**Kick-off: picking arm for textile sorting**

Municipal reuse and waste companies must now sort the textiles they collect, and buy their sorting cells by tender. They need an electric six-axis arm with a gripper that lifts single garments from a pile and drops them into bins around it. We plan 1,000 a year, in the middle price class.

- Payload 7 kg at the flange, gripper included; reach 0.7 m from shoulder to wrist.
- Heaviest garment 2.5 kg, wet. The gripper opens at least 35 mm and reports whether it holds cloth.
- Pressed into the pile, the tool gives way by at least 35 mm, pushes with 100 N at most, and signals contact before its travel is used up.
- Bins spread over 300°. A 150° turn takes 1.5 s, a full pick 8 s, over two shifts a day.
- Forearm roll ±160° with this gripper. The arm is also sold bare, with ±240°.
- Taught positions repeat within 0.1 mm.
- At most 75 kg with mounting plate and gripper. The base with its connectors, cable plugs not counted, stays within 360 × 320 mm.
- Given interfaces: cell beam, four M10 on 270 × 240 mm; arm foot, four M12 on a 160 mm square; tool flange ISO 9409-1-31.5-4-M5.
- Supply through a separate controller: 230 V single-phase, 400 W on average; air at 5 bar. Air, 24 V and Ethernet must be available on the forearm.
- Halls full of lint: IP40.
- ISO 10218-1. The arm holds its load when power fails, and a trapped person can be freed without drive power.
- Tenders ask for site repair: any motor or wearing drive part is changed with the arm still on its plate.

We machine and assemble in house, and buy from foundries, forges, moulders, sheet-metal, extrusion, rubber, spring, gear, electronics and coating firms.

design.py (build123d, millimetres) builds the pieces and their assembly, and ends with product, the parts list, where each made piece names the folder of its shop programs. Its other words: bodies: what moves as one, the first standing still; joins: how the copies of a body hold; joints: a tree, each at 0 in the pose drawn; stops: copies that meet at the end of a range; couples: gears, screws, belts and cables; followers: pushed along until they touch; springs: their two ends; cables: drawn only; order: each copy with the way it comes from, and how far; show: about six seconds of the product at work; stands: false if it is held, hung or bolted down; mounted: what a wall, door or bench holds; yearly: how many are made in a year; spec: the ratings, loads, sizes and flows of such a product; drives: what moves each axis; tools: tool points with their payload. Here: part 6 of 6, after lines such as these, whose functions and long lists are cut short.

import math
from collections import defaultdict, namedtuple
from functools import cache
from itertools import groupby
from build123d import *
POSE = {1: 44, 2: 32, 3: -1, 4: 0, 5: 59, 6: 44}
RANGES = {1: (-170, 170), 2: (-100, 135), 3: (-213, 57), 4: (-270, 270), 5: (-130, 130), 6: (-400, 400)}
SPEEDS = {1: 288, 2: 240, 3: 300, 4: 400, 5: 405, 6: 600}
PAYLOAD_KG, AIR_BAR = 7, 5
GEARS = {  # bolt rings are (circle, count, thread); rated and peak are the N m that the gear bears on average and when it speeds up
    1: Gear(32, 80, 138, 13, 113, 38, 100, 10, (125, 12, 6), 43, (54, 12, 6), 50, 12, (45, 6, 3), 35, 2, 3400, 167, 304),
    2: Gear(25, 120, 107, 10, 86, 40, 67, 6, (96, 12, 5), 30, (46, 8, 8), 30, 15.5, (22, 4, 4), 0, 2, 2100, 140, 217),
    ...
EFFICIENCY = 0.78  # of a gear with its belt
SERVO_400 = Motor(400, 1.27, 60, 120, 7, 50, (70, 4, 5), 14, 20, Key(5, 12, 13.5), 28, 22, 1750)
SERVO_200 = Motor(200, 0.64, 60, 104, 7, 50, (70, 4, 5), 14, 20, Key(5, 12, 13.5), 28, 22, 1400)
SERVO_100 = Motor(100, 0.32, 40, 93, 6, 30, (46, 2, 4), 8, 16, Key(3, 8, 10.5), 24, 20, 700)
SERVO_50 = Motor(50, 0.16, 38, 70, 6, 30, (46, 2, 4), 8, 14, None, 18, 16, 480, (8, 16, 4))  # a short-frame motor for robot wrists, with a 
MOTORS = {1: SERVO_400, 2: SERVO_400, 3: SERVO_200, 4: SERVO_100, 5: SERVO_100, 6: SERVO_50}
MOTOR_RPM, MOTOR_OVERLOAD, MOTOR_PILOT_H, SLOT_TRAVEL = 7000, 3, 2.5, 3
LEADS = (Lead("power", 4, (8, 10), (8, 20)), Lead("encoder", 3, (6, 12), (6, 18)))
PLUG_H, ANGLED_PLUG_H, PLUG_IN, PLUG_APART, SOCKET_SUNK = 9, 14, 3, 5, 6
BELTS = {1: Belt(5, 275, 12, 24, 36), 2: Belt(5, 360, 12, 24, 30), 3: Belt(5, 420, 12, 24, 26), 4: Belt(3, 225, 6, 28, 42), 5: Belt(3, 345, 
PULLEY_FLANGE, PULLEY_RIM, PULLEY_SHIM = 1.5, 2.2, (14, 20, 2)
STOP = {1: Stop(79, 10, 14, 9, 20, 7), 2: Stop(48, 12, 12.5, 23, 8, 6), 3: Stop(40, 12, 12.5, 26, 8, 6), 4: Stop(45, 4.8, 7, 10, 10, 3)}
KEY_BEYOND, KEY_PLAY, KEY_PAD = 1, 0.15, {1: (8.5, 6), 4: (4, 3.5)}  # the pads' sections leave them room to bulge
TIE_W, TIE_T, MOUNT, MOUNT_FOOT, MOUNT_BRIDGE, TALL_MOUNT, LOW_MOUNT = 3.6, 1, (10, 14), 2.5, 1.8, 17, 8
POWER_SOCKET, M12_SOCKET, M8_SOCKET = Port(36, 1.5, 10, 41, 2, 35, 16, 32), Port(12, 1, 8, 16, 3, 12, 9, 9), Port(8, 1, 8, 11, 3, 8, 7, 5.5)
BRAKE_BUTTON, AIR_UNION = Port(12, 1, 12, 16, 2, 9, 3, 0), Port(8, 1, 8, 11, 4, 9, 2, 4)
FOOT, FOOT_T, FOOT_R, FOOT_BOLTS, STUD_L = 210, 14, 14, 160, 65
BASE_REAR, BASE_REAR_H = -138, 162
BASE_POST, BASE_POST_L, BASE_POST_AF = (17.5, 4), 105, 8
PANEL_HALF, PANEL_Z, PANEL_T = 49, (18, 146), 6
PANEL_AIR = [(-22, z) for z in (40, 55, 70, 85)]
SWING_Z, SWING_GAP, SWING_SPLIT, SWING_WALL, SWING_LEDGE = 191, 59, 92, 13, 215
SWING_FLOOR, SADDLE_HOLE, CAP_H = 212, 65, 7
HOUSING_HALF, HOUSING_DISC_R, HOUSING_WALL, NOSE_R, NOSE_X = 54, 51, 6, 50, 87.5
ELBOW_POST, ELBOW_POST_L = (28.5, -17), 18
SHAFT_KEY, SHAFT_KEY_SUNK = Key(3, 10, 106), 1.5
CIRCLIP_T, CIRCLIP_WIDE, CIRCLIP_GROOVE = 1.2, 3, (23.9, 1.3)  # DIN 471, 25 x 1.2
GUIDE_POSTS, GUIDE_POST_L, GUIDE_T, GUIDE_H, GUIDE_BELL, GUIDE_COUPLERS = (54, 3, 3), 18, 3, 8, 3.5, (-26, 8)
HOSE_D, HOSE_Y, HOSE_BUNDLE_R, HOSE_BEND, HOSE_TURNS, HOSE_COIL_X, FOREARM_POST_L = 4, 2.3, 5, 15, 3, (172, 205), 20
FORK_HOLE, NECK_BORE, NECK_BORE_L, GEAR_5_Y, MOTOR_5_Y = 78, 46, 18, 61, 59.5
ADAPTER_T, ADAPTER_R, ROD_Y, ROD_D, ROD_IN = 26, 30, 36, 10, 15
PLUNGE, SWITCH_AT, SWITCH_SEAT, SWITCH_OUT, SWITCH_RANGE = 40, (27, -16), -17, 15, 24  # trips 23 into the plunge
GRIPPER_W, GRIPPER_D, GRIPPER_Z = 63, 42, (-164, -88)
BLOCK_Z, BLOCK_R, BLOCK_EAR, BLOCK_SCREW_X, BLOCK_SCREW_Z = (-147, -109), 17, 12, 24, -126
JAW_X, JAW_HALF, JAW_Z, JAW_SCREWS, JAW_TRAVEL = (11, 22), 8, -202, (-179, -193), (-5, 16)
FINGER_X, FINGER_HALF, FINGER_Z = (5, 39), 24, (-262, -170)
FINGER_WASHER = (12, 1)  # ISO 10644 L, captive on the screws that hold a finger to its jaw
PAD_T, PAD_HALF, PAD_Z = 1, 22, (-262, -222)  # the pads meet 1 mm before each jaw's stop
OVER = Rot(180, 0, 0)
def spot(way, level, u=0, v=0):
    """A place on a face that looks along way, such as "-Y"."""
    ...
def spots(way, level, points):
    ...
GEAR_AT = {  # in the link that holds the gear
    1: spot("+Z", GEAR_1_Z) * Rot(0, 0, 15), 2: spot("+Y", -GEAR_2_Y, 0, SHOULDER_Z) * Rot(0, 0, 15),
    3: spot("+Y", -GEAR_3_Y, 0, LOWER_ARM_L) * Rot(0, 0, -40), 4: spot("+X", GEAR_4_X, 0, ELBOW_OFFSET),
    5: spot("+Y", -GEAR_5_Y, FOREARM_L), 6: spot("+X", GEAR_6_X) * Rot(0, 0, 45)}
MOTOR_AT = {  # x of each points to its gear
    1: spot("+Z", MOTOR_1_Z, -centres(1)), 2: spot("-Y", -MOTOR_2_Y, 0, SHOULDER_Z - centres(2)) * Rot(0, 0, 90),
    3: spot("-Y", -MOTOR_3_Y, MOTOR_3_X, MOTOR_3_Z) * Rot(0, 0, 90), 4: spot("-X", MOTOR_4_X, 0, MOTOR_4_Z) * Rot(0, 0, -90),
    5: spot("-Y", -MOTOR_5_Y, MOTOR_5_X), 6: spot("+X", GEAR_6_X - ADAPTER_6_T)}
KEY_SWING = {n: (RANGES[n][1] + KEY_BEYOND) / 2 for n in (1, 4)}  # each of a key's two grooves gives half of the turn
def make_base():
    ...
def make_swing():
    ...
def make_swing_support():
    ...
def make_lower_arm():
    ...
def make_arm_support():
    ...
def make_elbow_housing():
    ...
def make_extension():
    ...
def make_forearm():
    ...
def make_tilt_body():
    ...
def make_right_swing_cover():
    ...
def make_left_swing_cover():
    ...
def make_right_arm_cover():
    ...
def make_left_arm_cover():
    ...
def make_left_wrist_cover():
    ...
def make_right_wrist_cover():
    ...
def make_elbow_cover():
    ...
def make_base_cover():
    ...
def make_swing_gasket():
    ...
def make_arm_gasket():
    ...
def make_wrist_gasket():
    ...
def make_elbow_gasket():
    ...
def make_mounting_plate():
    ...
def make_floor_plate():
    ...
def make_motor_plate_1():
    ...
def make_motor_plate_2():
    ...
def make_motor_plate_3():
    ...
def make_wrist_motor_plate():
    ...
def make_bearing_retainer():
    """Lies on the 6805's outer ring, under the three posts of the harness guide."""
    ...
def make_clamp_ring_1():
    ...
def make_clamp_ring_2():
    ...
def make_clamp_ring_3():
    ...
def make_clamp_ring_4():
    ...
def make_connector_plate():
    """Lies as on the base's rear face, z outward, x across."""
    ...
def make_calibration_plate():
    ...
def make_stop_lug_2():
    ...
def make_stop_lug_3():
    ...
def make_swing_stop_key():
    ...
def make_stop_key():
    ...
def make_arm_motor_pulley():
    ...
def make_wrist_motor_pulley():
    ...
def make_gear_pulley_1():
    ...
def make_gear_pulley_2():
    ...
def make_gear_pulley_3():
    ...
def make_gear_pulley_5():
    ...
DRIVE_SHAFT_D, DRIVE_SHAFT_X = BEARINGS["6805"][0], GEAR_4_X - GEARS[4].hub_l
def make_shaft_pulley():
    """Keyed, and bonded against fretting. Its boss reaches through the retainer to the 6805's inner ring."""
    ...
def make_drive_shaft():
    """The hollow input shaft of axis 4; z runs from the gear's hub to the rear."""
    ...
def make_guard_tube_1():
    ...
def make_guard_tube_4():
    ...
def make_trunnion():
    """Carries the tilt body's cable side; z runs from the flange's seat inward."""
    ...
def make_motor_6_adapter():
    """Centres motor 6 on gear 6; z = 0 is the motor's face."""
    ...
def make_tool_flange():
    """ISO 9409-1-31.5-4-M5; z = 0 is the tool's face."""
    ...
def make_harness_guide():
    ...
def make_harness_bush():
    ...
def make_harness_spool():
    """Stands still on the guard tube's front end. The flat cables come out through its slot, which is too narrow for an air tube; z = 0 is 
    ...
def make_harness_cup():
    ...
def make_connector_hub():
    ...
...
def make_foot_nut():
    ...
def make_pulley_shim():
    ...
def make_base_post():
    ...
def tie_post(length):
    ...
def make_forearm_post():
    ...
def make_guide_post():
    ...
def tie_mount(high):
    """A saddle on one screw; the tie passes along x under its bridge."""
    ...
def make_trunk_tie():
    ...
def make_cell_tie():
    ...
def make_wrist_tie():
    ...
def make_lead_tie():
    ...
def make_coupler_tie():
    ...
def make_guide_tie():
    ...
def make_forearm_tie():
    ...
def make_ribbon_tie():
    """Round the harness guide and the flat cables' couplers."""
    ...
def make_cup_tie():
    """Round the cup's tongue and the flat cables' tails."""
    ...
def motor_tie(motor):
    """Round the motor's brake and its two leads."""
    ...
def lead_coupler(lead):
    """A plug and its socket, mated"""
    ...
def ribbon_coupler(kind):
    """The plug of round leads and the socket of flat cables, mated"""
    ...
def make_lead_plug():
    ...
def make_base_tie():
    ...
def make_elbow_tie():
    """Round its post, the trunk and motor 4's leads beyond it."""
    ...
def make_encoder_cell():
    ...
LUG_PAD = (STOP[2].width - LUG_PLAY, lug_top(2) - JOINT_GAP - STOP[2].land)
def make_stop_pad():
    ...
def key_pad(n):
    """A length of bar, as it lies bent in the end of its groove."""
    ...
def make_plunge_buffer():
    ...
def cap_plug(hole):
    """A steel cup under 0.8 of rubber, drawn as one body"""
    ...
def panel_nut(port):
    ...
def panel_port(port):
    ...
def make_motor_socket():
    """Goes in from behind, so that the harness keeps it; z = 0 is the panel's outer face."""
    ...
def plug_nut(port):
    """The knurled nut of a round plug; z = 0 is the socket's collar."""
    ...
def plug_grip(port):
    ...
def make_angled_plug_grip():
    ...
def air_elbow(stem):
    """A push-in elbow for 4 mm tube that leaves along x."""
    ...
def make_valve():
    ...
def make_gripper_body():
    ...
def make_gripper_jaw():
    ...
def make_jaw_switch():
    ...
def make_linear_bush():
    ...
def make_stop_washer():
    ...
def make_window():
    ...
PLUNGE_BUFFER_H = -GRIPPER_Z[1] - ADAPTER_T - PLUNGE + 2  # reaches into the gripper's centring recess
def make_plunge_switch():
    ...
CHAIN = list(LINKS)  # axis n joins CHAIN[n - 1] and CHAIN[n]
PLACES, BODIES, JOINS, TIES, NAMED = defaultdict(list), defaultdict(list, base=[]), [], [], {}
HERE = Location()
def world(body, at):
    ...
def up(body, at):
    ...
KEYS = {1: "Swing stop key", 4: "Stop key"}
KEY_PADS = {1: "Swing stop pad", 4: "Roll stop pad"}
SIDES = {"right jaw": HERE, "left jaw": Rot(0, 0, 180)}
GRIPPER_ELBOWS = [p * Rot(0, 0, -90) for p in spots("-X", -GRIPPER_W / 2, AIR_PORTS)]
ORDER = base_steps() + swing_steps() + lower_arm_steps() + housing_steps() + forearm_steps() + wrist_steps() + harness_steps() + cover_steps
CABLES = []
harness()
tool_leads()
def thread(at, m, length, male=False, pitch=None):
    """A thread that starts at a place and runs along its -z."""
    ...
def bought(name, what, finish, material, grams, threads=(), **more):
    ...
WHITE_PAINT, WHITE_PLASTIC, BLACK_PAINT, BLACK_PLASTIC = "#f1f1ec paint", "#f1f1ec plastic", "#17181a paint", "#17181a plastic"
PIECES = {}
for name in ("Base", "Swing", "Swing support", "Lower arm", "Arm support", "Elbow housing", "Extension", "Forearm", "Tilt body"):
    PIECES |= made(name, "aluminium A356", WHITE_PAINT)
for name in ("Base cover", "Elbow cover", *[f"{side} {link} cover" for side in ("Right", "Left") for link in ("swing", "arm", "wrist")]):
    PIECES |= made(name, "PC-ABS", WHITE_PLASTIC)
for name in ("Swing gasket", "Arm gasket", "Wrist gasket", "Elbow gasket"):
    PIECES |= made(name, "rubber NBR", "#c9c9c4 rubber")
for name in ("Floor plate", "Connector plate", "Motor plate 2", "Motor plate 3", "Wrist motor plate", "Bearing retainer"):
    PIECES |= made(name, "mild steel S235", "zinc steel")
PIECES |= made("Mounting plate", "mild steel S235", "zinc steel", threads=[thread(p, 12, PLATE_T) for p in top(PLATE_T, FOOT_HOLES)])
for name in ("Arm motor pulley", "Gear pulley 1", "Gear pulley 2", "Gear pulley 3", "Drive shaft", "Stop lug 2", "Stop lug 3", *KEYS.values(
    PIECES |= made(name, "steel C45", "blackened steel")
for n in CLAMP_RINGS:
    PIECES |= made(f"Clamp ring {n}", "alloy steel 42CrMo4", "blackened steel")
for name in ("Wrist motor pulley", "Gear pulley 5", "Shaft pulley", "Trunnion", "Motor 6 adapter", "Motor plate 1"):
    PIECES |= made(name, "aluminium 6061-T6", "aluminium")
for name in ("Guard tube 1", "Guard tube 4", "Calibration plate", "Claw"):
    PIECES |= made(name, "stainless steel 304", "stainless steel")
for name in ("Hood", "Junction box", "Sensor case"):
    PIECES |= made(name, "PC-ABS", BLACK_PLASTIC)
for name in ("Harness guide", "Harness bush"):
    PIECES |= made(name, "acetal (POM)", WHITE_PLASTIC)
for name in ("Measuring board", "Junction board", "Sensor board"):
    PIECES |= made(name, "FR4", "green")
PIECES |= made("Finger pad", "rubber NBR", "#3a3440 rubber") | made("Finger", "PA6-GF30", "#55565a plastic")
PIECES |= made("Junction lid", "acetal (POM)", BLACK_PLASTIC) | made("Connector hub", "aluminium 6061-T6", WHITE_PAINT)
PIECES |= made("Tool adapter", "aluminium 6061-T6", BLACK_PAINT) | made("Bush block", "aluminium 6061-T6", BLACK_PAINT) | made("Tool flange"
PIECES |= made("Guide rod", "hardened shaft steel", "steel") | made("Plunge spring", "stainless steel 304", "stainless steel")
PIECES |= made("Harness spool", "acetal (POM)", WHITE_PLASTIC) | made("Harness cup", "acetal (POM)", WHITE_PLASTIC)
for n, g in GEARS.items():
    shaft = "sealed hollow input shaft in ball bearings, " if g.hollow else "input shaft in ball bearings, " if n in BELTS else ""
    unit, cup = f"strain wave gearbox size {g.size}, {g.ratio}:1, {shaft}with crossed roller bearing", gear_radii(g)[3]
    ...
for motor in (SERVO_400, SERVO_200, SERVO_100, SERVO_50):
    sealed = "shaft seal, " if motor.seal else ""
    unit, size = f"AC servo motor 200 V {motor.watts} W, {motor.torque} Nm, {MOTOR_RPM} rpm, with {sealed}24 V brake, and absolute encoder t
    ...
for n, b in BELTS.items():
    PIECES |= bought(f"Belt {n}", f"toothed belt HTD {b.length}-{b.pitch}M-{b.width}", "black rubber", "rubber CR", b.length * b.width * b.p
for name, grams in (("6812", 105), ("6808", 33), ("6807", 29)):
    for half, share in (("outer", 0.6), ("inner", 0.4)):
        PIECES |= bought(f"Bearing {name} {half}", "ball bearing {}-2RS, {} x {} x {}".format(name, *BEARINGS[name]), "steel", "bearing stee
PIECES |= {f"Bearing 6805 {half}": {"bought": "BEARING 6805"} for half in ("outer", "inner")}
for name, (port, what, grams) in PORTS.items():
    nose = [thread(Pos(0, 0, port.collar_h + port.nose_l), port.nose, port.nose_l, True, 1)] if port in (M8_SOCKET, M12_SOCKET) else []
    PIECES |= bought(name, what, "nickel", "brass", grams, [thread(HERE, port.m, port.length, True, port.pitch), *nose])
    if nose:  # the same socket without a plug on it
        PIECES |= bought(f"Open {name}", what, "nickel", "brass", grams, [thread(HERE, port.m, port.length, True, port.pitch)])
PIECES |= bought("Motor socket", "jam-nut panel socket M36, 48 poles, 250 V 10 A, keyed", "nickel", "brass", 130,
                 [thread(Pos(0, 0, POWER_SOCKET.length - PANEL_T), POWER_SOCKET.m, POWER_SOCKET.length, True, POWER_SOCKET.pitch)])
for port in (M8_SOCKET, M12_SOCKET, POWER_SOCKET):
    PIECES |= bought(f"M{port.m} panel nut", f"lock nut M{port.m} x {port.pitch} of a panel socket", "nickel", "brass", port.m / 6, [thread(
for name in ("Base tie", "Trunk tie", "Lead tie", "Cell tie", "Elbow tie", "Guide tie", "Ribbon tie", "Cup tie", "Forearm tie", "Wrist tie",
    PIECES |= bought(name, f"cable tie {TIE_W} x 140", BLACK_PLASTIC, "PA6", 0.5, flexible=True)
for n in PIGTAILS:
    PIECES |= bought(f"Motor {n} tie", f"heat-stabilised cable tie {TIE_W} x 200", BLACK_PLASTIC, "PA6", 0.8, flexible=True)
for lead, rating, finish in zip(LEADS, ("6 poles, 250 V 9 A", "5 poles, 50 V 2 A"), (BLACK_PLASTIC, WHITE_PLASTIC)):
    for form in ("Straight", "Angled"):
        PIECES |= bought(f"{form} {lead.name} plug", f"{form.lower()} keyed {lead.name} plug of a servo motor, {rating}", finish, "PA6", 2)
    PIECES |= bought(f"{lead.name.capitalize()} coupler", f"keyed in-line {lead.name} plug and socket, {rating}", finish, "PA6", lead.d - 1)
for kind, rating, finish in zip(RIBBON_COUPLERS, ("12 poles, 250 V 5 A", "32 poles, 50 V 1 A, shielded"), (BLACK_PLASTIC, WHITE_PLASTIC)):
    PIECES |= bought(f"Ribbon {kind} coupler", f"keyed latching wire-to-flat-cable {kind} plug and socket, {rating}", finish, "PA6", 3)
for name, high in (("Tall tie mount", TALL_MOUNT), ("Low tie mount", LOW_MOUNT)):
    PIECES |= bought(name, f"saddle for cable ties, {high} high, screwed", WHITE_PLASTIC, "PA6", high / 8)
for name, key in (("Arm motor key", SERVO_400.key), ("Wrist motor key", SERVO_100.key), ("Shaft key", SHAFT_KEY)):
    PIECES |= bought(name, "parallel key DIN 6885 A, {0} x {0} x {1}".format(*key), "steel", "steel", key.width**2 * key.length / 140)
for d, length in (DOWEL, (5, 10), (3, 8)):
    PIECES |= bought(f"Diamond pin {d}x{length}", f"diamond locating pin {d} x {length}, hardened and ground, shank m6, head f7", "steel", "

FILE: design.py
PIECES |= bought("Elbow post", f"hexagon spacer M3 x {ELBOW_POST_L}, male", "zinc steel", "steel", 4, [thread(HERE, 3, 6, True)])
PIECES |= bought("Forearm post", f"hexagon spacer M3 x {FOREARM_POST_L}, male and female", "zinc steel", "steel", 4, [thread(HERE, 3, 6, True), thread(Pos(0, 0, FOREARM_POST_L), 3, 8)])
for name, w, h, length in (("Stop pad", *LUG_PAD, STOP[2].pad), *[(KEY_PADS[n], *KEY_PAD[n], STOP[n].pad) for n in KEYS]):
    PIECES |= bought(name, f"urethane bar 95 Shore A, cut {w:g} x {h:g} x {length}", "#3a2a20 plastic", "TPU", w * h * length / 830)
for name, hole in (("Saddle cap", SADDLE_HOLE), ("Fork cap", FORK_HOLE)):
    PIECES |= bought(name, f"rubber-covered sealing cap {hole} x {CAP_H}", "#e6e6e1 rubber", "rubber NBR", hole / 2)
for name, port in (("M8 plug", M8_SOCKET), ("M8 angled plug", M8_SOCKET), ("M12 plug", M12_SOCKET)):
    PIECES |= bought(f"{name} nut", f"cable {name}, keyed", "nickel", "brass", 6, [thread(Pos(0, 0, port.nose_l), port.nose, port.nose_l - 1.5, pitch=1)])
    PIECES |= bought(f"{name} grip", f"cable {name}, keyed", BLACK_PLASTIC, "PA6", 8)
GRIPPER = "pneumatic parallel gripper, double-acting cylinder of bore 32, 42 mm stroke, 130 N at 5 bar, with 24 V jaw switch"
BODY_THREADS = [thread(p, 5, 12) for p in spots("-Y", -GRIPPER_D / 2, BLOCK_SCREWS) + spots("+Y", GRIPPER_D / 2, BLOCK_SCREWS)] + [thread(p, 5, 6) for p in GRIPPER_ELBOWS]
for entry in (
    bought("Lead plug", "keyed lead plug for the back of an M12 panel socket", BLACK_PLASTIC, "PA6", 1),
    bought("Circlip", f"circlip DIN 471, {DRIVE_SHAFT_D} x {CIRCLIP_T}", "blackened steel", "spring steel", 1.9, flexible=True),
    bought("Guide post", f"hexagon spacer M3 x {GUIDE_POST_L}, male and female", "zinc steel", "steel", 3.8, [thread(HERE, 3, 8, True), thread(Pos(0, 0, GUIDE_POST_L), 3, 8)]),
    bought("Pulley shim", "shim ring DIN 988, {} x {} x {}".format(*PULLEY_SHIM), "steel", "steel", 2.5),
    bought("Tension washer", "large washer M5, 18 x 2", "stainless steel", "stainless steel", 4),
    bought("Base post", f"hexagon spacer M5 x {BASE_POST_L}, female", "zinc steel", "steel", 44, [thread(OVER, 5, 12)]),
    bought("Encoder cell", "primary lithium cell ER14250, 3.6 V 1.2 Ah, with lead, keyed plug and protection fuse", "#3a62a8 plastic", "steel", 10),
    bought("Plunge buffer", f"urethane buffer 10 x {PLUNGE_BUFFER_H} on an M5 stud", BLACK_PLASTIC, "TPU", 3.5, [thread(HERE, 5, 7, True)]),
    bought("Stem elbow", "push-in stem elbow for 4 mm tube", WHITE_PLASTIC, "PBT", 3),
    bought("Air elbow", "push-in elbow M5 for 4 mm tube", BLACK_PLASTIC, "PBT", 4, [thread(HERE, 5, 4, True)]),
    bought("Valve", "solenoid valve 5/2, 24 V 0.4 W, with pressure switch and push-in ports", "#3550b8 plastic", "PBT", 40),
    bought("Gripper body", GRIPPER, "aluminium", "aluminium", 520, BODY_THREADS),
    bought("Gripper jaw", GRIPPER, "blackened steel", "steel", 70, [thread(p, 4, JAW_X[1] - JAW_X[0]) for p in spots("+X", JAW_X[1], [(0, z) for z in JAW_SCREWS])]),
    bought("Linear bush", "linear ball bush LM10UU", "steel", "bearing steel", 30), bought("Stop washer", "large washer M5, 18 x 2", "stainless steel", "stainless steel", 4),
    bought("Jaw switch", GRIPPER, BLACK_PLASTIC, "PBT", 0.6),
    bought("Finger screw", "socket cap screw M4x12 with captive washer {} x {}, ISO 10644 L".format(*FINGER_WASHER), "zinc steel", "steel", 2.7, [thread(HERE, 4, 12, True)]),  # tightened to 1.1 N m
    bought("Earth lug", "toothed ring terminal M4, earth lug", "tin", "copper", 1),
    bought("Window", "sapphire window 14 x 2", "clear", "glass", 1.2),
    bought("Plunge switch", f"diffuse photoelectric switch M5, {SWITCH_RANGE} mm range, 24 V", "nickel", "brass", 5, [thread(HERE, 5, ADAPTER_T + SWITCH_SEAT, True, 0.5)]),
):
    PIECES |= entry
# Cap screws are class 12.9, zinc flake coated. All screws in metal, the set screws and the studs go in with thread locker.
STANDARDS = {"Screw": "ISO4762", "Button screw": "ISO7380", "Set screw": "ISO4026", "Tapping screw": "TAPPING", "Dowel": "ISO2338"}
PIECES |= {name: {"bought": f"{STANDARDS[kind]} {size}", "finish": "zinc steel" if kind == "Screw" else "stainless steel"}
           for name in PLACES for kind, _, size in [name.rpartition(" ")] if kind in STANDARDS and "x" in size}
PIECES |= {"Stud": {"bought": f"ROD M12x{STUD_L}"}, "Foot washer": {"bought": "ISO7089 M12"}, "Foot nut": {"bought": "ISO4032 M12"}}

# ================================================================ joints and drives
AXIS_AT = {1: spot("+Z", SWING_Z), 2: spot("+Y", 0), 3: spot("+Y", 0), 4: spot("+X", NOSE_X), 5: spot("+Y", 0), 6: spot("+X", 0)}
JOINTS, COUPLES, DRIVES = [], [], []
for n, g in GEARS.items():
    fixed, turned = CHAIN[n - 1], CHAIN[n]
    JOINTS.append({"name": f"axis {n}", "type": "hinge", "on": fixed, "moves": turned, "at": world(turned, AXIS_AT[n]), "axis": up(turned, AXIS_AT[n]), "range": [v - POSE[n] for v in RANGES[n]]})
    JOINTS.append({"name": f"rotor {n}", "type": "hinge", "on": fixed, "moves": f"rotor {n}", "at": world(fixed, MOTOR_AT[n]), "axis": up(turned, AXIS_AT[n])})
    shaft = f"gear input {n}" if n in BELTS else f"rotor {n}"
    COUPLES.append({"follows": shaft, "drive": f"axis {n}", "ratio": -g.ratio, "between": [f"Wave generator {n}-1", f"Flexspline {n}-1"], "unit": True})
    if n in BELTS:
        JOINTS.append({"name": shaft, "type": "hinge", "on": fixed, "moves": shaft, "at": world(fixed, GEAR_AT[n]), "axis": up(turned, AXIS_AT[n])})
        COUPLES.append({"follows": f"rotor {n}", "drive": shaft, "between": [NAMED[f"pulley {n}"], "Shaft pulley-1" if n == 4 else f"Gear pulley {n}-1"], "belt": f"Belt {n}-1"})
    gives = MOTORS[n].torque * g.ratio * (BELTS[n].large / BELTS[n].small if n in BELTS else 1) * EFFICIENCY  # N m; the gear may bear less
    DRIVES.append({"joint": f"axis {n}", "by": NAMED[f"motor {n}"][:2], "rated": round(min(gives, g.rated), 1), "peak": round(min(MOTOR_OVERLOAD * gives, g.peak), 1),
                   "speed": SPEEDS[n], "brake": True})
FOLLOWERS = []
for n, key in KEYS.items():
    JOINTS.append({"name": key.lower(), "type": "hinge", "on": CHAIN[n - 1], "moves": key.lower(), "at": world(CHAIN[n], AXIS_AT[n]), "axis": up(CHAIN[n], AXIS_AT[n]), "range": [-KEY_SWING[n], KEY_SWING[n]]})
    FOLLOWERS.append({"joint": key.lower(), "between": [f"{key}-1", f"{KEY_PADS[n]}-3", f"{KEY_PADS[n]}-4"], "pushed": True})
JOINTS.append({"name": "plunge", "type": "slide", "on": "flange", "moves": "gripper", "at": world("gripper", Pos(0, ROD_Y, BLOCK_Z[1])), "axis": up("gripper", HERE), "range": [0, PLUNGE], "holds_by": "load"})
STOPS = [{"joint": "plunge", "at": 0, "between": ["Bush block-1", "Stop washer-2"]}, {"joint": "plunge", "at": PLUNGE, "between": ["Gripper body-1", "Plunge buffer-1"]}]
for k, (jaw, side) in enumerate(SIDES.items(), 1):
    JOINTS.append({"name": jaw, "type": "slide", "on": "gripper", "moves": jaw, "at": world(jaw, side * Pos(JAW_X[0], 0, GRIPPER_Z[0])), "axis": up(jaw, side * spot("+X", 0)), "range": list(JAW_TRAVEL)})
    STOPS += [{"joint": jaw, "at": end, "between": [f"Gripper jaw-{k}", "Gripper body-1"]} for end in JAW_TRAVEL]
    DRIVES.append({"joint": jaw, "by": ["Gripper body-1", f"Gripper jaw-{k}"], "rated": 130, "peak": 155, "speed": 100})


def jaws(by):
    return {jaw: by for jaw in SIDES}


def copies(name, piece):
    return [place * piece for place in PLACES[name]]


if __name__ == "__main__":
    assembly = Compound(children=[
        PLACES["Motor plate 1"][0] * make_motor_plate_1(),  # Motor plate 1-1
        *copies("Arm motor pulley", make_arm_motor_pulley()),  # Arm motor pulley
        PLACES["Floor plate"][0] * make_floor_plate(),  # Floor plate-1
        PLACES["Base"][0] * make_base(),  # Base-1
        PLACES["Gear pulley 1"][0] * make_gear_pulley_1(),  # Gear pulley 1-1
        PLACES["Guard tube 1"][0] * make_guard_tube_1(),  # Guard tube 1-1
        PLACES["Mounting plate"][0] * make_mounting_plate(),  # Mounting plate-1
        PLACES["Swing"][0] * make_swing(),  # Swing-1
        PLACES["Calibration plate"][0] * make_calibration_plate(),  # Calibration plate-1
        PLACES["Gear pulley 2"][0] * make_gear_pulley_2(),  # Gear pulley 2-1
        PLACES["Lower arm"][0] * make_lower_arm(),  # Lower arm-1
        PLACES["Swing support"][0] * make_swing_support(),  # Swing support-1
        PLACES["Motor plate 2"][0] * make_motor_plate_2(),  # Motor plate 2-1
        PLACES["Gear pulley 3"][0] * make_gear_pulley_3(),  # Gear pulley 3-1
        PLACES["Elbow housing"][0] * make_elbow_housing(),  # Elbow housing-1
        PLACES["Measuring board"][0] * make_measuring_board(),  # Measuring board-1
        PLACES["Arm support"][0] * make_arm_support(),  # Arm support-1
        PLACES["Motor plate 3"][0] * make_motor_plate_3(),  # Motor plate 3-1
        PLACES["Drive shaft"][0] * make_drive_shaft(),  # Drive shaft-1
        PLACES["Guard tube 4"][0] * make_guard_tube_4(),  # Guard tube 4-1
        PLACES["Shaft pulley"][0] * make_shaft_pulley(),  # Shaft pulley-1
        PLACES["Bearing retainer"][0] * make_bearing_retainer(),  # Bearing retainer-1
        PLACES["Harness guide"][0] * make_harness_guide(),  # Harness guide-1
        PLACES["Harness bush"][0] * make_harness_bush(),  # Harness bush-1
        PLACES["Harness spool"][0] * make_harness_spool(),  # Harness spool-1
        PLACES["Harness cup"][0] * make_harness_cup(),  # Harness cup-1
        *copies("Wrist motor plate", make_wrist_motor_plate()),  # Wrist motor plate
        *copies("Wrist motor pulley", make_wrist_motor_pulley()),  # Wrist motor pulley
        PLACES["Extension"][0] * make_extension(),  # Extension-1
        PLACES["Forearm"][0] * make_forearm(),  # Forearm-1
        PLACES["Tilt body"][0] * make_tilt_body(),  # Tilt body-1
        PLACES["Gear pulley 5"][0] * make_gear_pulley_5(),  # Gear pulley 5-1
        PLACES["Trunnion"][0] * make_trunnion(),  # Trunnion-1
        PLACES["Swing stop key"][0] * make_swing_stop_key(),  # Swing stop key-1
        PLACES["Stop key"][0] * make_stop_key(),  # Stop key-1
        PLACES["Stop lug 2"][0] * make_stop_lug_2(),  # Stop lug 2-1
        PLACES["Stop lug 3"][0] * make_stop_lug_3(),  # Stop lug 3-1
        PLACES["Clamp ring 1"][0] * make_clamp_ring_1(),  # Clamp ring 1-1
        PLACES["Clamp ring 2"][0] * make_clamp_ring_2(),  # Clamp ring 2-1
        PLACES["Clamp ring 3"][0] * make_clamp_ring_3(),  # Clamp ring 3-1
        PLACES["Clamp ring 4"][0] * make_clamp_ring_4(),  # Clamp ring 4-1
        PLACES["Motor 6 adapter"][0] * make_motor_6_adapter(),  # Motor 6 adapter-1
        PLACES["Tool flange"][0] * make_tool_flange(),  # Tool flange-1
        PLACES["Connector plate"][0] * make_connector_plate(),  # Connector plate-1
        PLACES["Base cover"][0] * make_base_cover(),  # Base cover-1
        *copies("Swing gasket", make_swing_gasket()),  # Swing gasket
        PLACES["Right swing cover"][0] * make_right_swing_cover(),  # Right swing cover-1
        *copies("Arm gasket", make_arm_gasket()),  # Arm gasket
        PLACES["Right arm cover"][0] * make_right_arm_cover(),  # Right arm cover-1
        *copies("Wrist gasket", make_wrist_gasket()),  # Wrist gasket
        PLACES["Right wrist cover"][0] * make_right_wrist_cover(),  # Right wrist cover-1
        PLACES["Left swing cover"][0] * make_left_swing_cover(),  # Left swing cover-1
        PLACES["Left arm cover"][0] * make_left_arm_cover(),  # Left arm cover-1
        PLACES["Left wrist cover"][0] * make_left_wrist_cover(),  # Left wrist cover-1
        PLACES["Elbow gasket"][0] * make_elbow_gasket(),  # Elbow gasket-1
        PLACES["Elbow cover"][0] * make_elbow_cover(),  # Elbow cover-1
        PLACES["Connector hub"][0] * make_connector_hub(),  # Connector hub-1
        PLACES["Hood"][0] * make_hood(),  # Hood-1
        PLACES["Junction box"][0] * make_junction_box(),  # Junction box-1
        PLACES["Junction board"][0] * make_junction_board(),  # Junction board-1
        PLACES["Junction lid"][0] * make_junction_lid(),  # Junction lid-1
        PLACES["Tool adapter"][0] * make_tool_adapter(),  # Tool adapter-1
        *copies("Guide rod", make_guide_rod()),  # Guide rod
        *copies("Plunge spring", make_plunge_spring()),  # Plunge spring
        *copies("Bush block", make_bush_block()),  # Bush block
        *copies("Finger", make_finger()),  # Finger
        *copies("Finger pad", make_finger_pad()),  # Finger pad
        *copies("Sensor board", make_sensor_board()),  # Sensor board
        *copies("Claw", make_claw()),  # Claw
        *copies("Sensor case", make_sensor_case()),  # Sensor case
        *copies("Motor 400 W stator", motor_stator(SERVO_400)),  # Motor 400 W stator
        *copies("Motor 400 W rotor", motor_rotor(SERVO_400)),  # Motor 400 W rotor
        *copies("Motor 400 W brake", motor_brake(SERVO_400)),  # Motor 400 W brake
        *copies("Motor 400 W encoder", motor_encoder(SERVO_400)),  # Motor 400 W encoder
        *copies("Straight power plug", motor_plug(LEADS[0])),  # Straight power plug
        *copies("Straight encoder plug", motor_plug(LEADS[1])),  # Straight encoder plug
        *copies("Angled power plug", motor_plug(LEADS[0], ANGLED_PLUG_H)),  # Angled power plug
        *copies("Angled encoder plug", motor_plug(LEADS[1], ANGLED_PLUG_H)),  # Angled encoder plug
        *copies("Arm motor key", parallel_key(SERVO_400.key)),  # Arm motor key
        *copies("Wrist motor key", parallel_key(SERVO_100.key)),  # Wrist motor key
        PLACES["Shaft key"][0] * parallel_key(SHAFT_KEY),  # Shaft key-1
        PLACES["Circlip"][0] * make_circlip(),  # Circlip-1
        PLACES["Pulley shim"][0] * make_pulley_shim(),  # Pulley shim-1
        *copies("Tension washer", make_stop_washer()),  # Tension washer
        PLACES["Base post"][0] * make_base_post(),  # Base post-1
        PLACES["Circular spline 1"][0] * gear_spline(1),  # Circular spline 1-1
        PLACES["Roller bearing outer ring 1"][0] * gear_outer_ring(1),  # Roller bearing outer ring 1-1
        PLACES["Roller bearing inner ring 1"][0] * gear_inner_ring(1),  # Roller bearing inner ring 1-1
        PLACES["Flexspline 1"][0] * gear_flexspline(1),  # Flexspline 1-1
        PLACES["Wave generator 1"][0] * gear_generator(1),  # Wave generator 1-1
        PLACES["Input bearing 1"][0] * input_bearing(1),  # Input bearing 1-1
        PLACES["Tail bearing 1"][0] * tail_bearing(1),  # Tail bearing 1-1
        PLACES["Input seal 1"][0] * input_seal(1),  # Input seal 1-1
        *copies("Stop pad", make_stop_pad()),  # Stop pad
        PLACES["Belt 1"][0] * timing_belt(1),  # Belt 1-1
        PLACES["Base tie"][0] * make_base_tie(),  # Base tie-1
        *copies("Dowel 6x16", dowel_pin(6, 16)),  # Dowel 6x16
        *copies("Stud", make_stud()),  # Stud
        *copies("Foot washer", make_foot_washer()),  # Foot washer
        *copies("Foot nut", make_foot_nut()),  # Foot nut
        PLACES["Lip seal 1"][0] * lip_seal(1),  # Lip seal 1-1
        *copies("Swing stop pad", key_pad(1)),  # Swing stop pad
        *copies("Roll stop pad", key_pad(4)),  # Roll stop pad
        PLACES["Saddle cap"][0] * cap_plug(SADDLE_HOLE),  # Saddle cap-1
        PLACES["Circular spline 2"][0] * gear_spline(2),  # Circular spline 2-1
        PLACES["Roller bearing outer ring 2"][0] * gear_outer_ring(2),  # Roller bearing outer ring 2-1
        PLACES["Roller bearing inner ring 2"][0] * gear_inner_ring(2),  # Roller bearing inner ring 2-1
        PLACES["Flexspline 2"][0] * gear_flexspline(2),  # Flexspline 2-1
        PLACES["Wave generator 2"][0] * gear_generator(2),  # Wave generator 2-1
        PLACES["Input bearing 2"][0] * input_bearing(2),  # Input bearing 2-1
        PLACES["Tail bearing 2"][0] * tail_bearing(2),  # Tail bearing 2-1
        PLACES["Lip seal 2"][0] * lip_seal(2),  # Lip seal 2-1
        PLACES["Bearing 6812 outer"][0] * support_bearing_ring("6812", True),  # Bearing 6812 outer-1
        PLACES["Bearing 6812 inner"][0] * support_bearing_ring("6812", False),  # Bearing 6812 inner-1
        *copies("Tall tie mount", tie_mount(TALL_MOUNT)),  # Tall tie mount
        *copies("Trunk tie", make_trunk_tie()),  # Trunk tie
        PLACES["Belt 2"][0] * timing_belt(2),  # Belt 2-1
        PLACES["Circular spline 3"][0] * gear_spline(3),  # Circular spline 3-1
        PLACES["Roller bearing outer ring 3"][0] * gear_outer_ring(3),  # Roller bearing outer ring 3-1
        PLACES["Roller bearing inner ring 3"][0] * gear_inner_ring(3),  # Roller bearing inner ring 3-1
        PLACES["Flexspline 3"][0] * gear_flexspline(3),  # Flexspline 3-1
        PLACES["Wave generator 3"][0] * gear_generator(3),  # Wave generator 3-1
        PLACES["Input bearing 3"][0] * input_bearing(3),  # Input bearing 3-1
        PLACES["Tail bearing 3"][0] * tail_bearing(3),  # Tail bearing 3-1
        PLACES["Lip seal 3"][0] * lip_seal(3),  # Lip seal 3-1
        PLACES["Elbow post"][0] * tie_post(ELBOW_POST_L),  # Elbow post-1
        PLACES["Forearm post"][0] * make_forearm_post(),  # Forearm post-1
        *copies("Low tie mount", tie_mount(LOW_MOUNT)),  # Low tie mount
        PLACES["Encoder cell"][0] * make_encoder_cell(),  # Encoder cell-1
        PLACES["Cell tie"][0] * make_cell_tie(),  # Cell tie-1
        PLACES["Bearing 6808 outer"][0] * support_bearing_ring("6808", True),  # Bearing 6808 outer-1
        PLACES["Bearing 6808 inner"][0] * support_bearing_ring("6808", False),  # Bearing 6808 inner-1
        PLACES["Motor 200 W stator"][0] * motor_stator(SERVO_200),  # Motor 200 W stator-1
        PLACES["Motor 200 W rotor"][0] * motor_rotor(SERVO_200),  # Motor 200 W rotor-1
        PLACES["Motor 200 W brake"][0] * motor_brake(SERVO_200),  # Motor 200 W brake-1
        PLACES["Motor 200 W encoder"][0] * motor_encoder(SERVO_200),  # Motor 200 W encoder-1
        PLACES["Belt 3"][0] * timing_belt(3),  # Belt 3-1
        PLACES["Circular spline 4"][0] * gear_spline(4),  # Circular spline 4-1
        PLACES["Roller bearing outer ring 4"][0] * gear_outer_ring(4),  # Roller bearing outer ring 4-1
        PLACES["Roller bearing inner ring 4"][0] * gear_inner_ring(4),  # Roller bearing inner ring 4-1
        PLACES["Flexspline 4"][0] * gear_flexspline(4),  # Flexspline 4-1
        PLACES["Wave generator 4"][0] * gear_generator(4),  # Wave generator 4-1
        PLACES["Tail bearing 4"][0] * tail_bearing(4),  # Tail bearing 4-1
        PLACES["Input seal 4"][0] * input_seal(4),  # Input seal 4-1
        PLACES["Bearing 6805 outer"][0] * bearing_ring("6805", True),  # Bearing 6805 outer-1
        PLACES["Bearing 6805 inner"][0] * bearing_ring("6805", False),  # Bearing 6805 inner-1
        *copies("Guide post", make_guide_post()),  # Guide post
        PLACES["Elbow tie"][0] * make_elbow_tie(),  # Elbow tie-1
        PLACES["Forearm tie"][0] * make_forearm_tie(),  # Forearm tie-1
        PLACES["Cup tie"][0] * make_cup_tie(),  # Cup tie-1
        PLACES["Ribbon tie"][0] * make_ribbon_tie(),  # Ribbon tie-1
        PLACES["Ribbon power coupler"][0] * ribbon_coupler("power"),  # Ribbon power coupler-1
        PLACES["Ribbon signal coupler"][0] * ribbon_coupler("signal"),  # Ribbon signal coupler-1
        PLACES["Guide tie"][0] * make_guide_tie(),  # Guide tie-1
        PLACES["Motor 4 tie"][0] * motor_tie(MOTORS[4]),  # Motor 4 tie-1
        PLACES["Motor 6 tie"][0] * motor_tie(MOTORS[6]),  # Motor 6 tie-1
        *copies("Lead tie", make_lead_tie()),  # Lead tie
        *copies("Motor 100 W stator", motor_stator(SERVO_100)),  # Motor 100 W stator
        *copies("Motor 100 W rotor", motor_rotor(SERVO_100)),  # Motor 100 W rotor
        *copies("Motor 100 W brake", motor_brake(SERVO_100)),  # Motor 100 W brake
        *copies("Motor 100 W encoder", motor_encoder(SERVO_100)),  # Motor 100 W encoder
        PLACES["Belt 4"][0] * timing_belt(4),  # Belt 4-1
        PLACES["Lip seal 4"][0] * lip_seal(4),  # Lip seal 4-1
        PLACES["Fork cap"][0] * cap_plug(FORK_HOLE),  # Fork cap-1
        PLACES["Lip seal 5"][0] * lip_seal(5),  # Lip seal 5-1
        PLACES["Bearing 6807 outer"][0] * support_bearing_ring("6807", True),  # Bearing 6807 outer-1
        PLACES["Bearing 6807 inner"][0] * support_bearing_ring("6807", False),  # Bearing 6807 inner-1
        PLACES["Circular spline 5"][0] * gear_spline(5),  # Circular spline 5-1
        PLACES["Roller bearing outer ring 5"][0] * gear_outer_ring(5),  # Roller bearing outer ring 5-1
        PLACES["Roller bearing inner ring 5"][0] * gear_inner_ring(5),  # Roller bearing inner ring 5-1
        PLACES["Flexspline 5"][0] * gear_flexspline(5),  # Flexspline 5-1
        PLACES["Wave generator 5"][0] * gear_generator(5),  # Wave generator 5-1
        PLACES["Input bearing 5"][0] * input_bearing(5),  # Input bearing 5-1
        PLACES["Tail bearing 5"][0] * tail_bearing(5),  # Tail bearing 5-1
        PLACES["Motor 50 W stator"][0] * motor_stator(SERVO_50),  # Motor 50 W stator-1
        PLACES["Motor 50 W rotor"][0] * motor_rotor(SERVO_50),  # Motor 50 W rotor-1
        PLACES["Motor 50 W brake"][0] * motor_brake(SERVO_50),  # Motor 50 W brake-1
        PLACES["Motor 50 W encoder"][0] * motor_encoder(SERVO_50),  # Motor 50 W encoder-1
        PLACES["Motor 50 W seal"][0] * motor_seal(SERVO_50),  # Motor 50 W seal-1
        PLACES["Circular spline 6"][0] * gear_spline(6),  # Circular spline 6-1
        PLACES["Roller bearing outer ring 6"][0] * gear_outer_ring(6),  # Roller bearing outer ring 6-1
        PLACES["Roller bearing inner ring 6"][0] * gear_inner_ring(6),  # Roller bearing inner ring 6-1
        PLACES["Flexspline 6"][0] * gear_flexspline(6),  # Flexspline 6-1
        PLACES["Wave generator 6"][0] * gear_generator(6),  # Wave generator 6-1
        PLACES["Lip seal 6"][0] * lip_seal(6),  # Lip seal 6-1
        PLACES["Belt 5"][0] * timing_belt(5),  # Belt 5-1
        PLACES["Wrist tie"][0] * make_wrist_tie(),  # Wrist tie-1
        PLACES["Coupler tie"][0] * make_coupler_tie(),  # Coupler tie-1
        *copies("Power coupler", lead_coupler(LEADS[0])),  # Power coupler
        *copies("Encoder coupler", lead_coupler(LEADS[1])),  # Encoder coupler
        *copies("Lead plug", make_lead_plug()),  # Lead plug
        PLACES["Motor socket"][0] * make_motor_socket(),  # Motor socket-1
        PLACES["M36 panel nut"][0] * panel_nut(POWER_SOCKET),  # M36 panel nut-1
        *copies("Open M12 socket", panel_port(M12_SOCKET)),  # Open M12 socket
        PLACES["Brake button"][0] * panel_port(BRAKE_BUTTON),  # Brake button-1
        *copies("Air union", panel_port(AIR_UNION)),  # Air union
        PLACES["Earth lug"][0] * make_earth_lug(),  # Earth lug-1
        PLACES["M12 socket"][0] * panel_port(M12_SOCKET),  # M12 socket-1
        *copies("Stem elbow", air_elbow(4)),  # Stem elbow
        PLACES["M12 plug nut"][0] * plug_nut(M12_SOCKET),  # M12 plug nut-1
        PLACES["M12 plug grip"][0] * plug_grip(M12_SOCKET),  # M12 plug grip-1
        PLACES["Valve"][0] * make_valve(),  # Valve-1
        *copies("M8 socket", panel_port(M8_SOCKET)),  # M8 socket
        *copies("M8 panel nut", panel_nut(M8_SOCKET)),  # M8 panel nut
        PLACES["M12 panel nut"][0] * panel_nut(M12_SOCKET),  # M12 panel nut-1
        *copies("M8 plug nut", plug_nut(M8_SOCKET)),  # M8 plug nut
        *copies("M8 plug grip", plug_grip(M8_SOCKET)),  # M8 plug grip
        *copies("Diamond pin 6x16", diamond_pin(6, 16)),  # Diamond pin 6x16
        *copies("Diamond pin 5x10", diamond_pin(5, 10)),  # Diamond pin 5x10
        *copies("Diamond pin 3x8", diamond_pin(3, 8)),  # Diamond pin 3x8
        PLACES["Plunge switch"][0] * make_plunge_switch(),  # Plunge switch-1
        PLACES["Plunge buffer"][0] * make_plunge_buffer(),  # Plunge buffer-1
        PLACES["Gripper body"][0] * make_gripper_body(),  # Gripper body-1
        PLACES["Jaw switch"][0] * make_jaw_switch(),  # Jaw switch-1
        *copies("Gripper jaw", make_gripper_jaw()),  # Gripper jaw
        *copies("Linear bush", make_linear_bush()),  # Linear bush
        *copies("Air elbow", air_elbow(5)),  # Air elbow
        *copies("Window", make_window()),  # Window
        PLACES["Open M8 socket"][0] * panel_port(M8_SOCKET),  # Open M8 socket-1
        PLACES["M8 angled plug nut"][0] * plug_nut(M8_SOCKET),  # M8 angled plug nut-1
        PLACES["M8 angled plug grip"][0] * make_angled_plug_grip(),  # M8 angled plug grip-1
        *copies("Stop washer", make_stop_washer()),  # Stop washer
        *copies("Button screw M3x20", button_screw(3, 20)),  # Button screw M3x20
        PLACES["Button screw M3x5"][0] * button_screw(3, 5),  # Button screw M3x5-1
        *copies("Button screw M3x8", button_screw(3, 8)),  # Button screw M3x8
        *copies("Button screw M4x12", button_screw(4, 12)),  # Button screw M4x12
        *copies("Button screw M4x16", button_screw(4, 16)),  # Button screw M4x16
        *copies("Button screw M4x6", button_screw(4, 6)),  # Button screw M4x6
        *copies("Button screw M4x8", button_screw(4, 8)),  # Button screw M4x8
        *copies("Screw M3x12", cap_screw(3, 12)),  # Screw M3x12
        *copies("Screw M3x16", cap_screw(3, 16)),  # Screw M3x16
        *copies("Screw M3x20", cap_screw(3, 20)),  # Screw M3x20
        *copies("Screw M3x8", cap_screw(3, 8)),  # Screw M3x8
        *copies("Screw M4x10", cap_screw(4, 10)),  # Screw M4x10
        *copies("Screw M4x12", cap_screw(4, 12)),  # Screw M4x12
        *copies("Screw M4x14", cap_screw(4, 14)),  # Screw M4x14
        *copies("Screw M4x16", cap_screw(4, 16)),  # Screw M4x16
        *copies("Screw M4x20", cap_screw(4, 20)),  # Screw M4x20
        PLACES["Screw M4x6"][0] * cap_screw(4, 6),  # Screw M4x6-1
        *copies("Screw M5x12", cap_screw(5, 12)),  # Screw M5x12
        *copies("Screw M5x14", cap_screw(5, 14)),  # Screw M5x14
        *copies("Screw M5x16", cap_screw(5, 16)),  # Screw M5x16
        *copies("Screw M5x20", cap_screw(5, 20)),  # Screw M5x20
        *copies("Screw M5x25", cap_screw(5, 25)),  # Screw M5x25
        *copies("Screw M5x35", cap_screw(5, 35)),  # Screw M5x35
        *copies("Screw M6x20", cap_screw(6, 20)),  # Screw M6x20
        *copies("Screw M6x25", cap_screw(6, 25)),  # Screw M6x25
        *copies("Screw M8x25", cap_screw(8, 25)),  # Screw M8x25
        *copies("Finger screw", make_finger_screw()),  # Finger screw
        *copies("Set screw M3x6", set_screw(3, 6)),  # Set screw M3x6
        *copies("Set screw M4x6", set_screw(4, 6)),  # Set screw M4x6
        *copies("Tapping screw 2.2x6.5", tapping_screw(2.2, 6.5)),  # Tapping screw 2.2x6.5
        *copies("Tapping screw 2.9x13", tapping_screw(2.9, 13)),  # Tapping screw 2.9x13
        *copies("Tapping screw 2.9x6.5", tapping_screw(2.9, 6.5)),  # Tapping screw 2.9x6.5
        *copies("Tapping screw 2.9x9.5", tapping_screw(2.9, 9.5)),  # Tapping screw 2.9x9.5
    ])

product = {
    "name": "Six-axis arm with sprung garment gripper",
    "yearly": 1000,

    "pieces": PIECES,
    "bodies": dict(BODIES),
    "joins": JOINS,
    "joints": JOINTS,
    "couples": COUPLES,
    "followers": FOLLOWERS,
    "stops": STOPS,
    "drives": DRIVES,
    "springs": [{"copy": f"Plunge spring-{k}", "from": ["flange", world("gripper", Pos(*rod, -ADAPTER_T))], "to": ["gripper", world("gripper", Pos(*rod, BLOCK_Z[1]))]} for k, rod in enumerate(RODS, 1)],
    "tools": [{"on": "Tool flange-1", "at": world("flange", HERE), "payload_kg": PAYLOAD_KG}],  # the rating includes the gripper
    # Rails, all from the controller in its cabinet, whose stop button opens the drives' contactor and the brakes' working supply:
    #   motors 1 to 6: one 200 V drive each with its overload trip, 2.8 A rated and 8.5 A peak at most. One lead of six ETFE cores to each:
    #   U, V, W of 0.75 mm2 (0.34 on axes 4 to 6, 3.3 A peak), earth of 0.75 mm2 throughout, and two brake cores of 0.25 mm2
    #   over axis 4: six flat cables with 0.1 of rolled copper, one for each lead. Those of motors 5 and 6 have phases of 0.16 mm2 (1.1 A rated, 3.3 A peak), an earth of 0.75 mm2
    #   and brake tracks of 0.08 mm2; those of the two encoders, the tool and the Ethernet have their pairs between earthed tracks
    #   brakes: 24 V, 1.8 A in all, one output each
    #   brake release: 24 V, 2 A, a rail of its own that the stop button leaves on; the guarded button returns it through diodes to all six brake outputs.
    #   With the controller dead, any 24 V supply on the motor socket's brake poles frees an axis
    #   motor socket: 18 phases, 6 earths, 12 brake cores, 2 button wires and the base's earth wire, each on its own pole: 39 of 48
    #   earth: a screw of its own on the connector plate; each link through the earth core of the motor that it carries
    #   encoders 1 to 6: 5 V, 0.5 A; each has its own RS-485 channel on the measuring board, and sends its motor's PTC state with its position.
    #   The board takes 24 V from the first M12 socket, reads all six at once and sends them down one RS-485 pair at 8 Mbit/s, 8000 times a second;
    #   with the controller off, 3.6 V and 0.12 mA from the cell beside it, through a fuse and a diode
    #   tool: 24 V, 1 A, and RS-485 from the second M12 socket to the hub and on to the junction board, which switches the valve (17 mA),
    #   reads the pressure, plunge and jaw switches and feeds the right finger's sensor with 5 V (the left one's is a spare, and stands unplugged)
    #   Ethernet: from the third M12 socket to the hub
    #   air: four tubes 4 x 2.5 from the base to the hub; two of them are the valve's supply and exhaust, and two more go from the valve to the gripper
    "cables": CABLES,
    "order": ORDER,
    "show": [
        {"move": {"axis 1": -40, "axis 2": 22, "axis 3": -4, "axis 5": -18, "axis 6": -60, **jaws(JAW_TRAVEL[1])}, "seconds": 1.2},
        {"move": {"axis 2": 27, "axis 5": -23, "plunge": 25}, "seconds": 0.5},
        {"move": jaws(PAD_T - FINGER_X[0]), "seconds": 0.3},
        {"move": {"axis 2": -22, "axis 3": -28, "axis 5": 50, "plunge": 0}, "seconds": 1.1},
        {"move": {"axis 1": 110, "axis 2": -5, "axis 3": -15, "axis 4": 60, "axis 5": 10, "axis 6": 40}, "seconds": 1.5},
        {"move": jaws(JAW_TRAVEL[1]), "seconds": 0.3},
        {"move": {**{f"axis {n}": 0 for n in GEARS}, **jaws(0)}, "seconds": 1.3},
    ],
    "stands": False,
    "mounted": ["Mounting plate-1"],
    "spec": {
        "grams": 52000 + 10300 + 1900,
        "volts": 230, "watts": 400, "ip": 40,
        "flows": [{"of": "air", "bar": AIR_BAR, "in": world("base", spot("-X", BASE_REAR - PANEL_T, *PANEL_AIR[0])), "out": world("gripper", GRIPPER_ELBOWS[0] * Pos(0, 0, -2)), "bore": 2.5}],  # its tubes are listed under cables
        "mates": [["Tool flange-1", "PCD 31.5"], ["Base-1", "holes 160"]],
    },
}
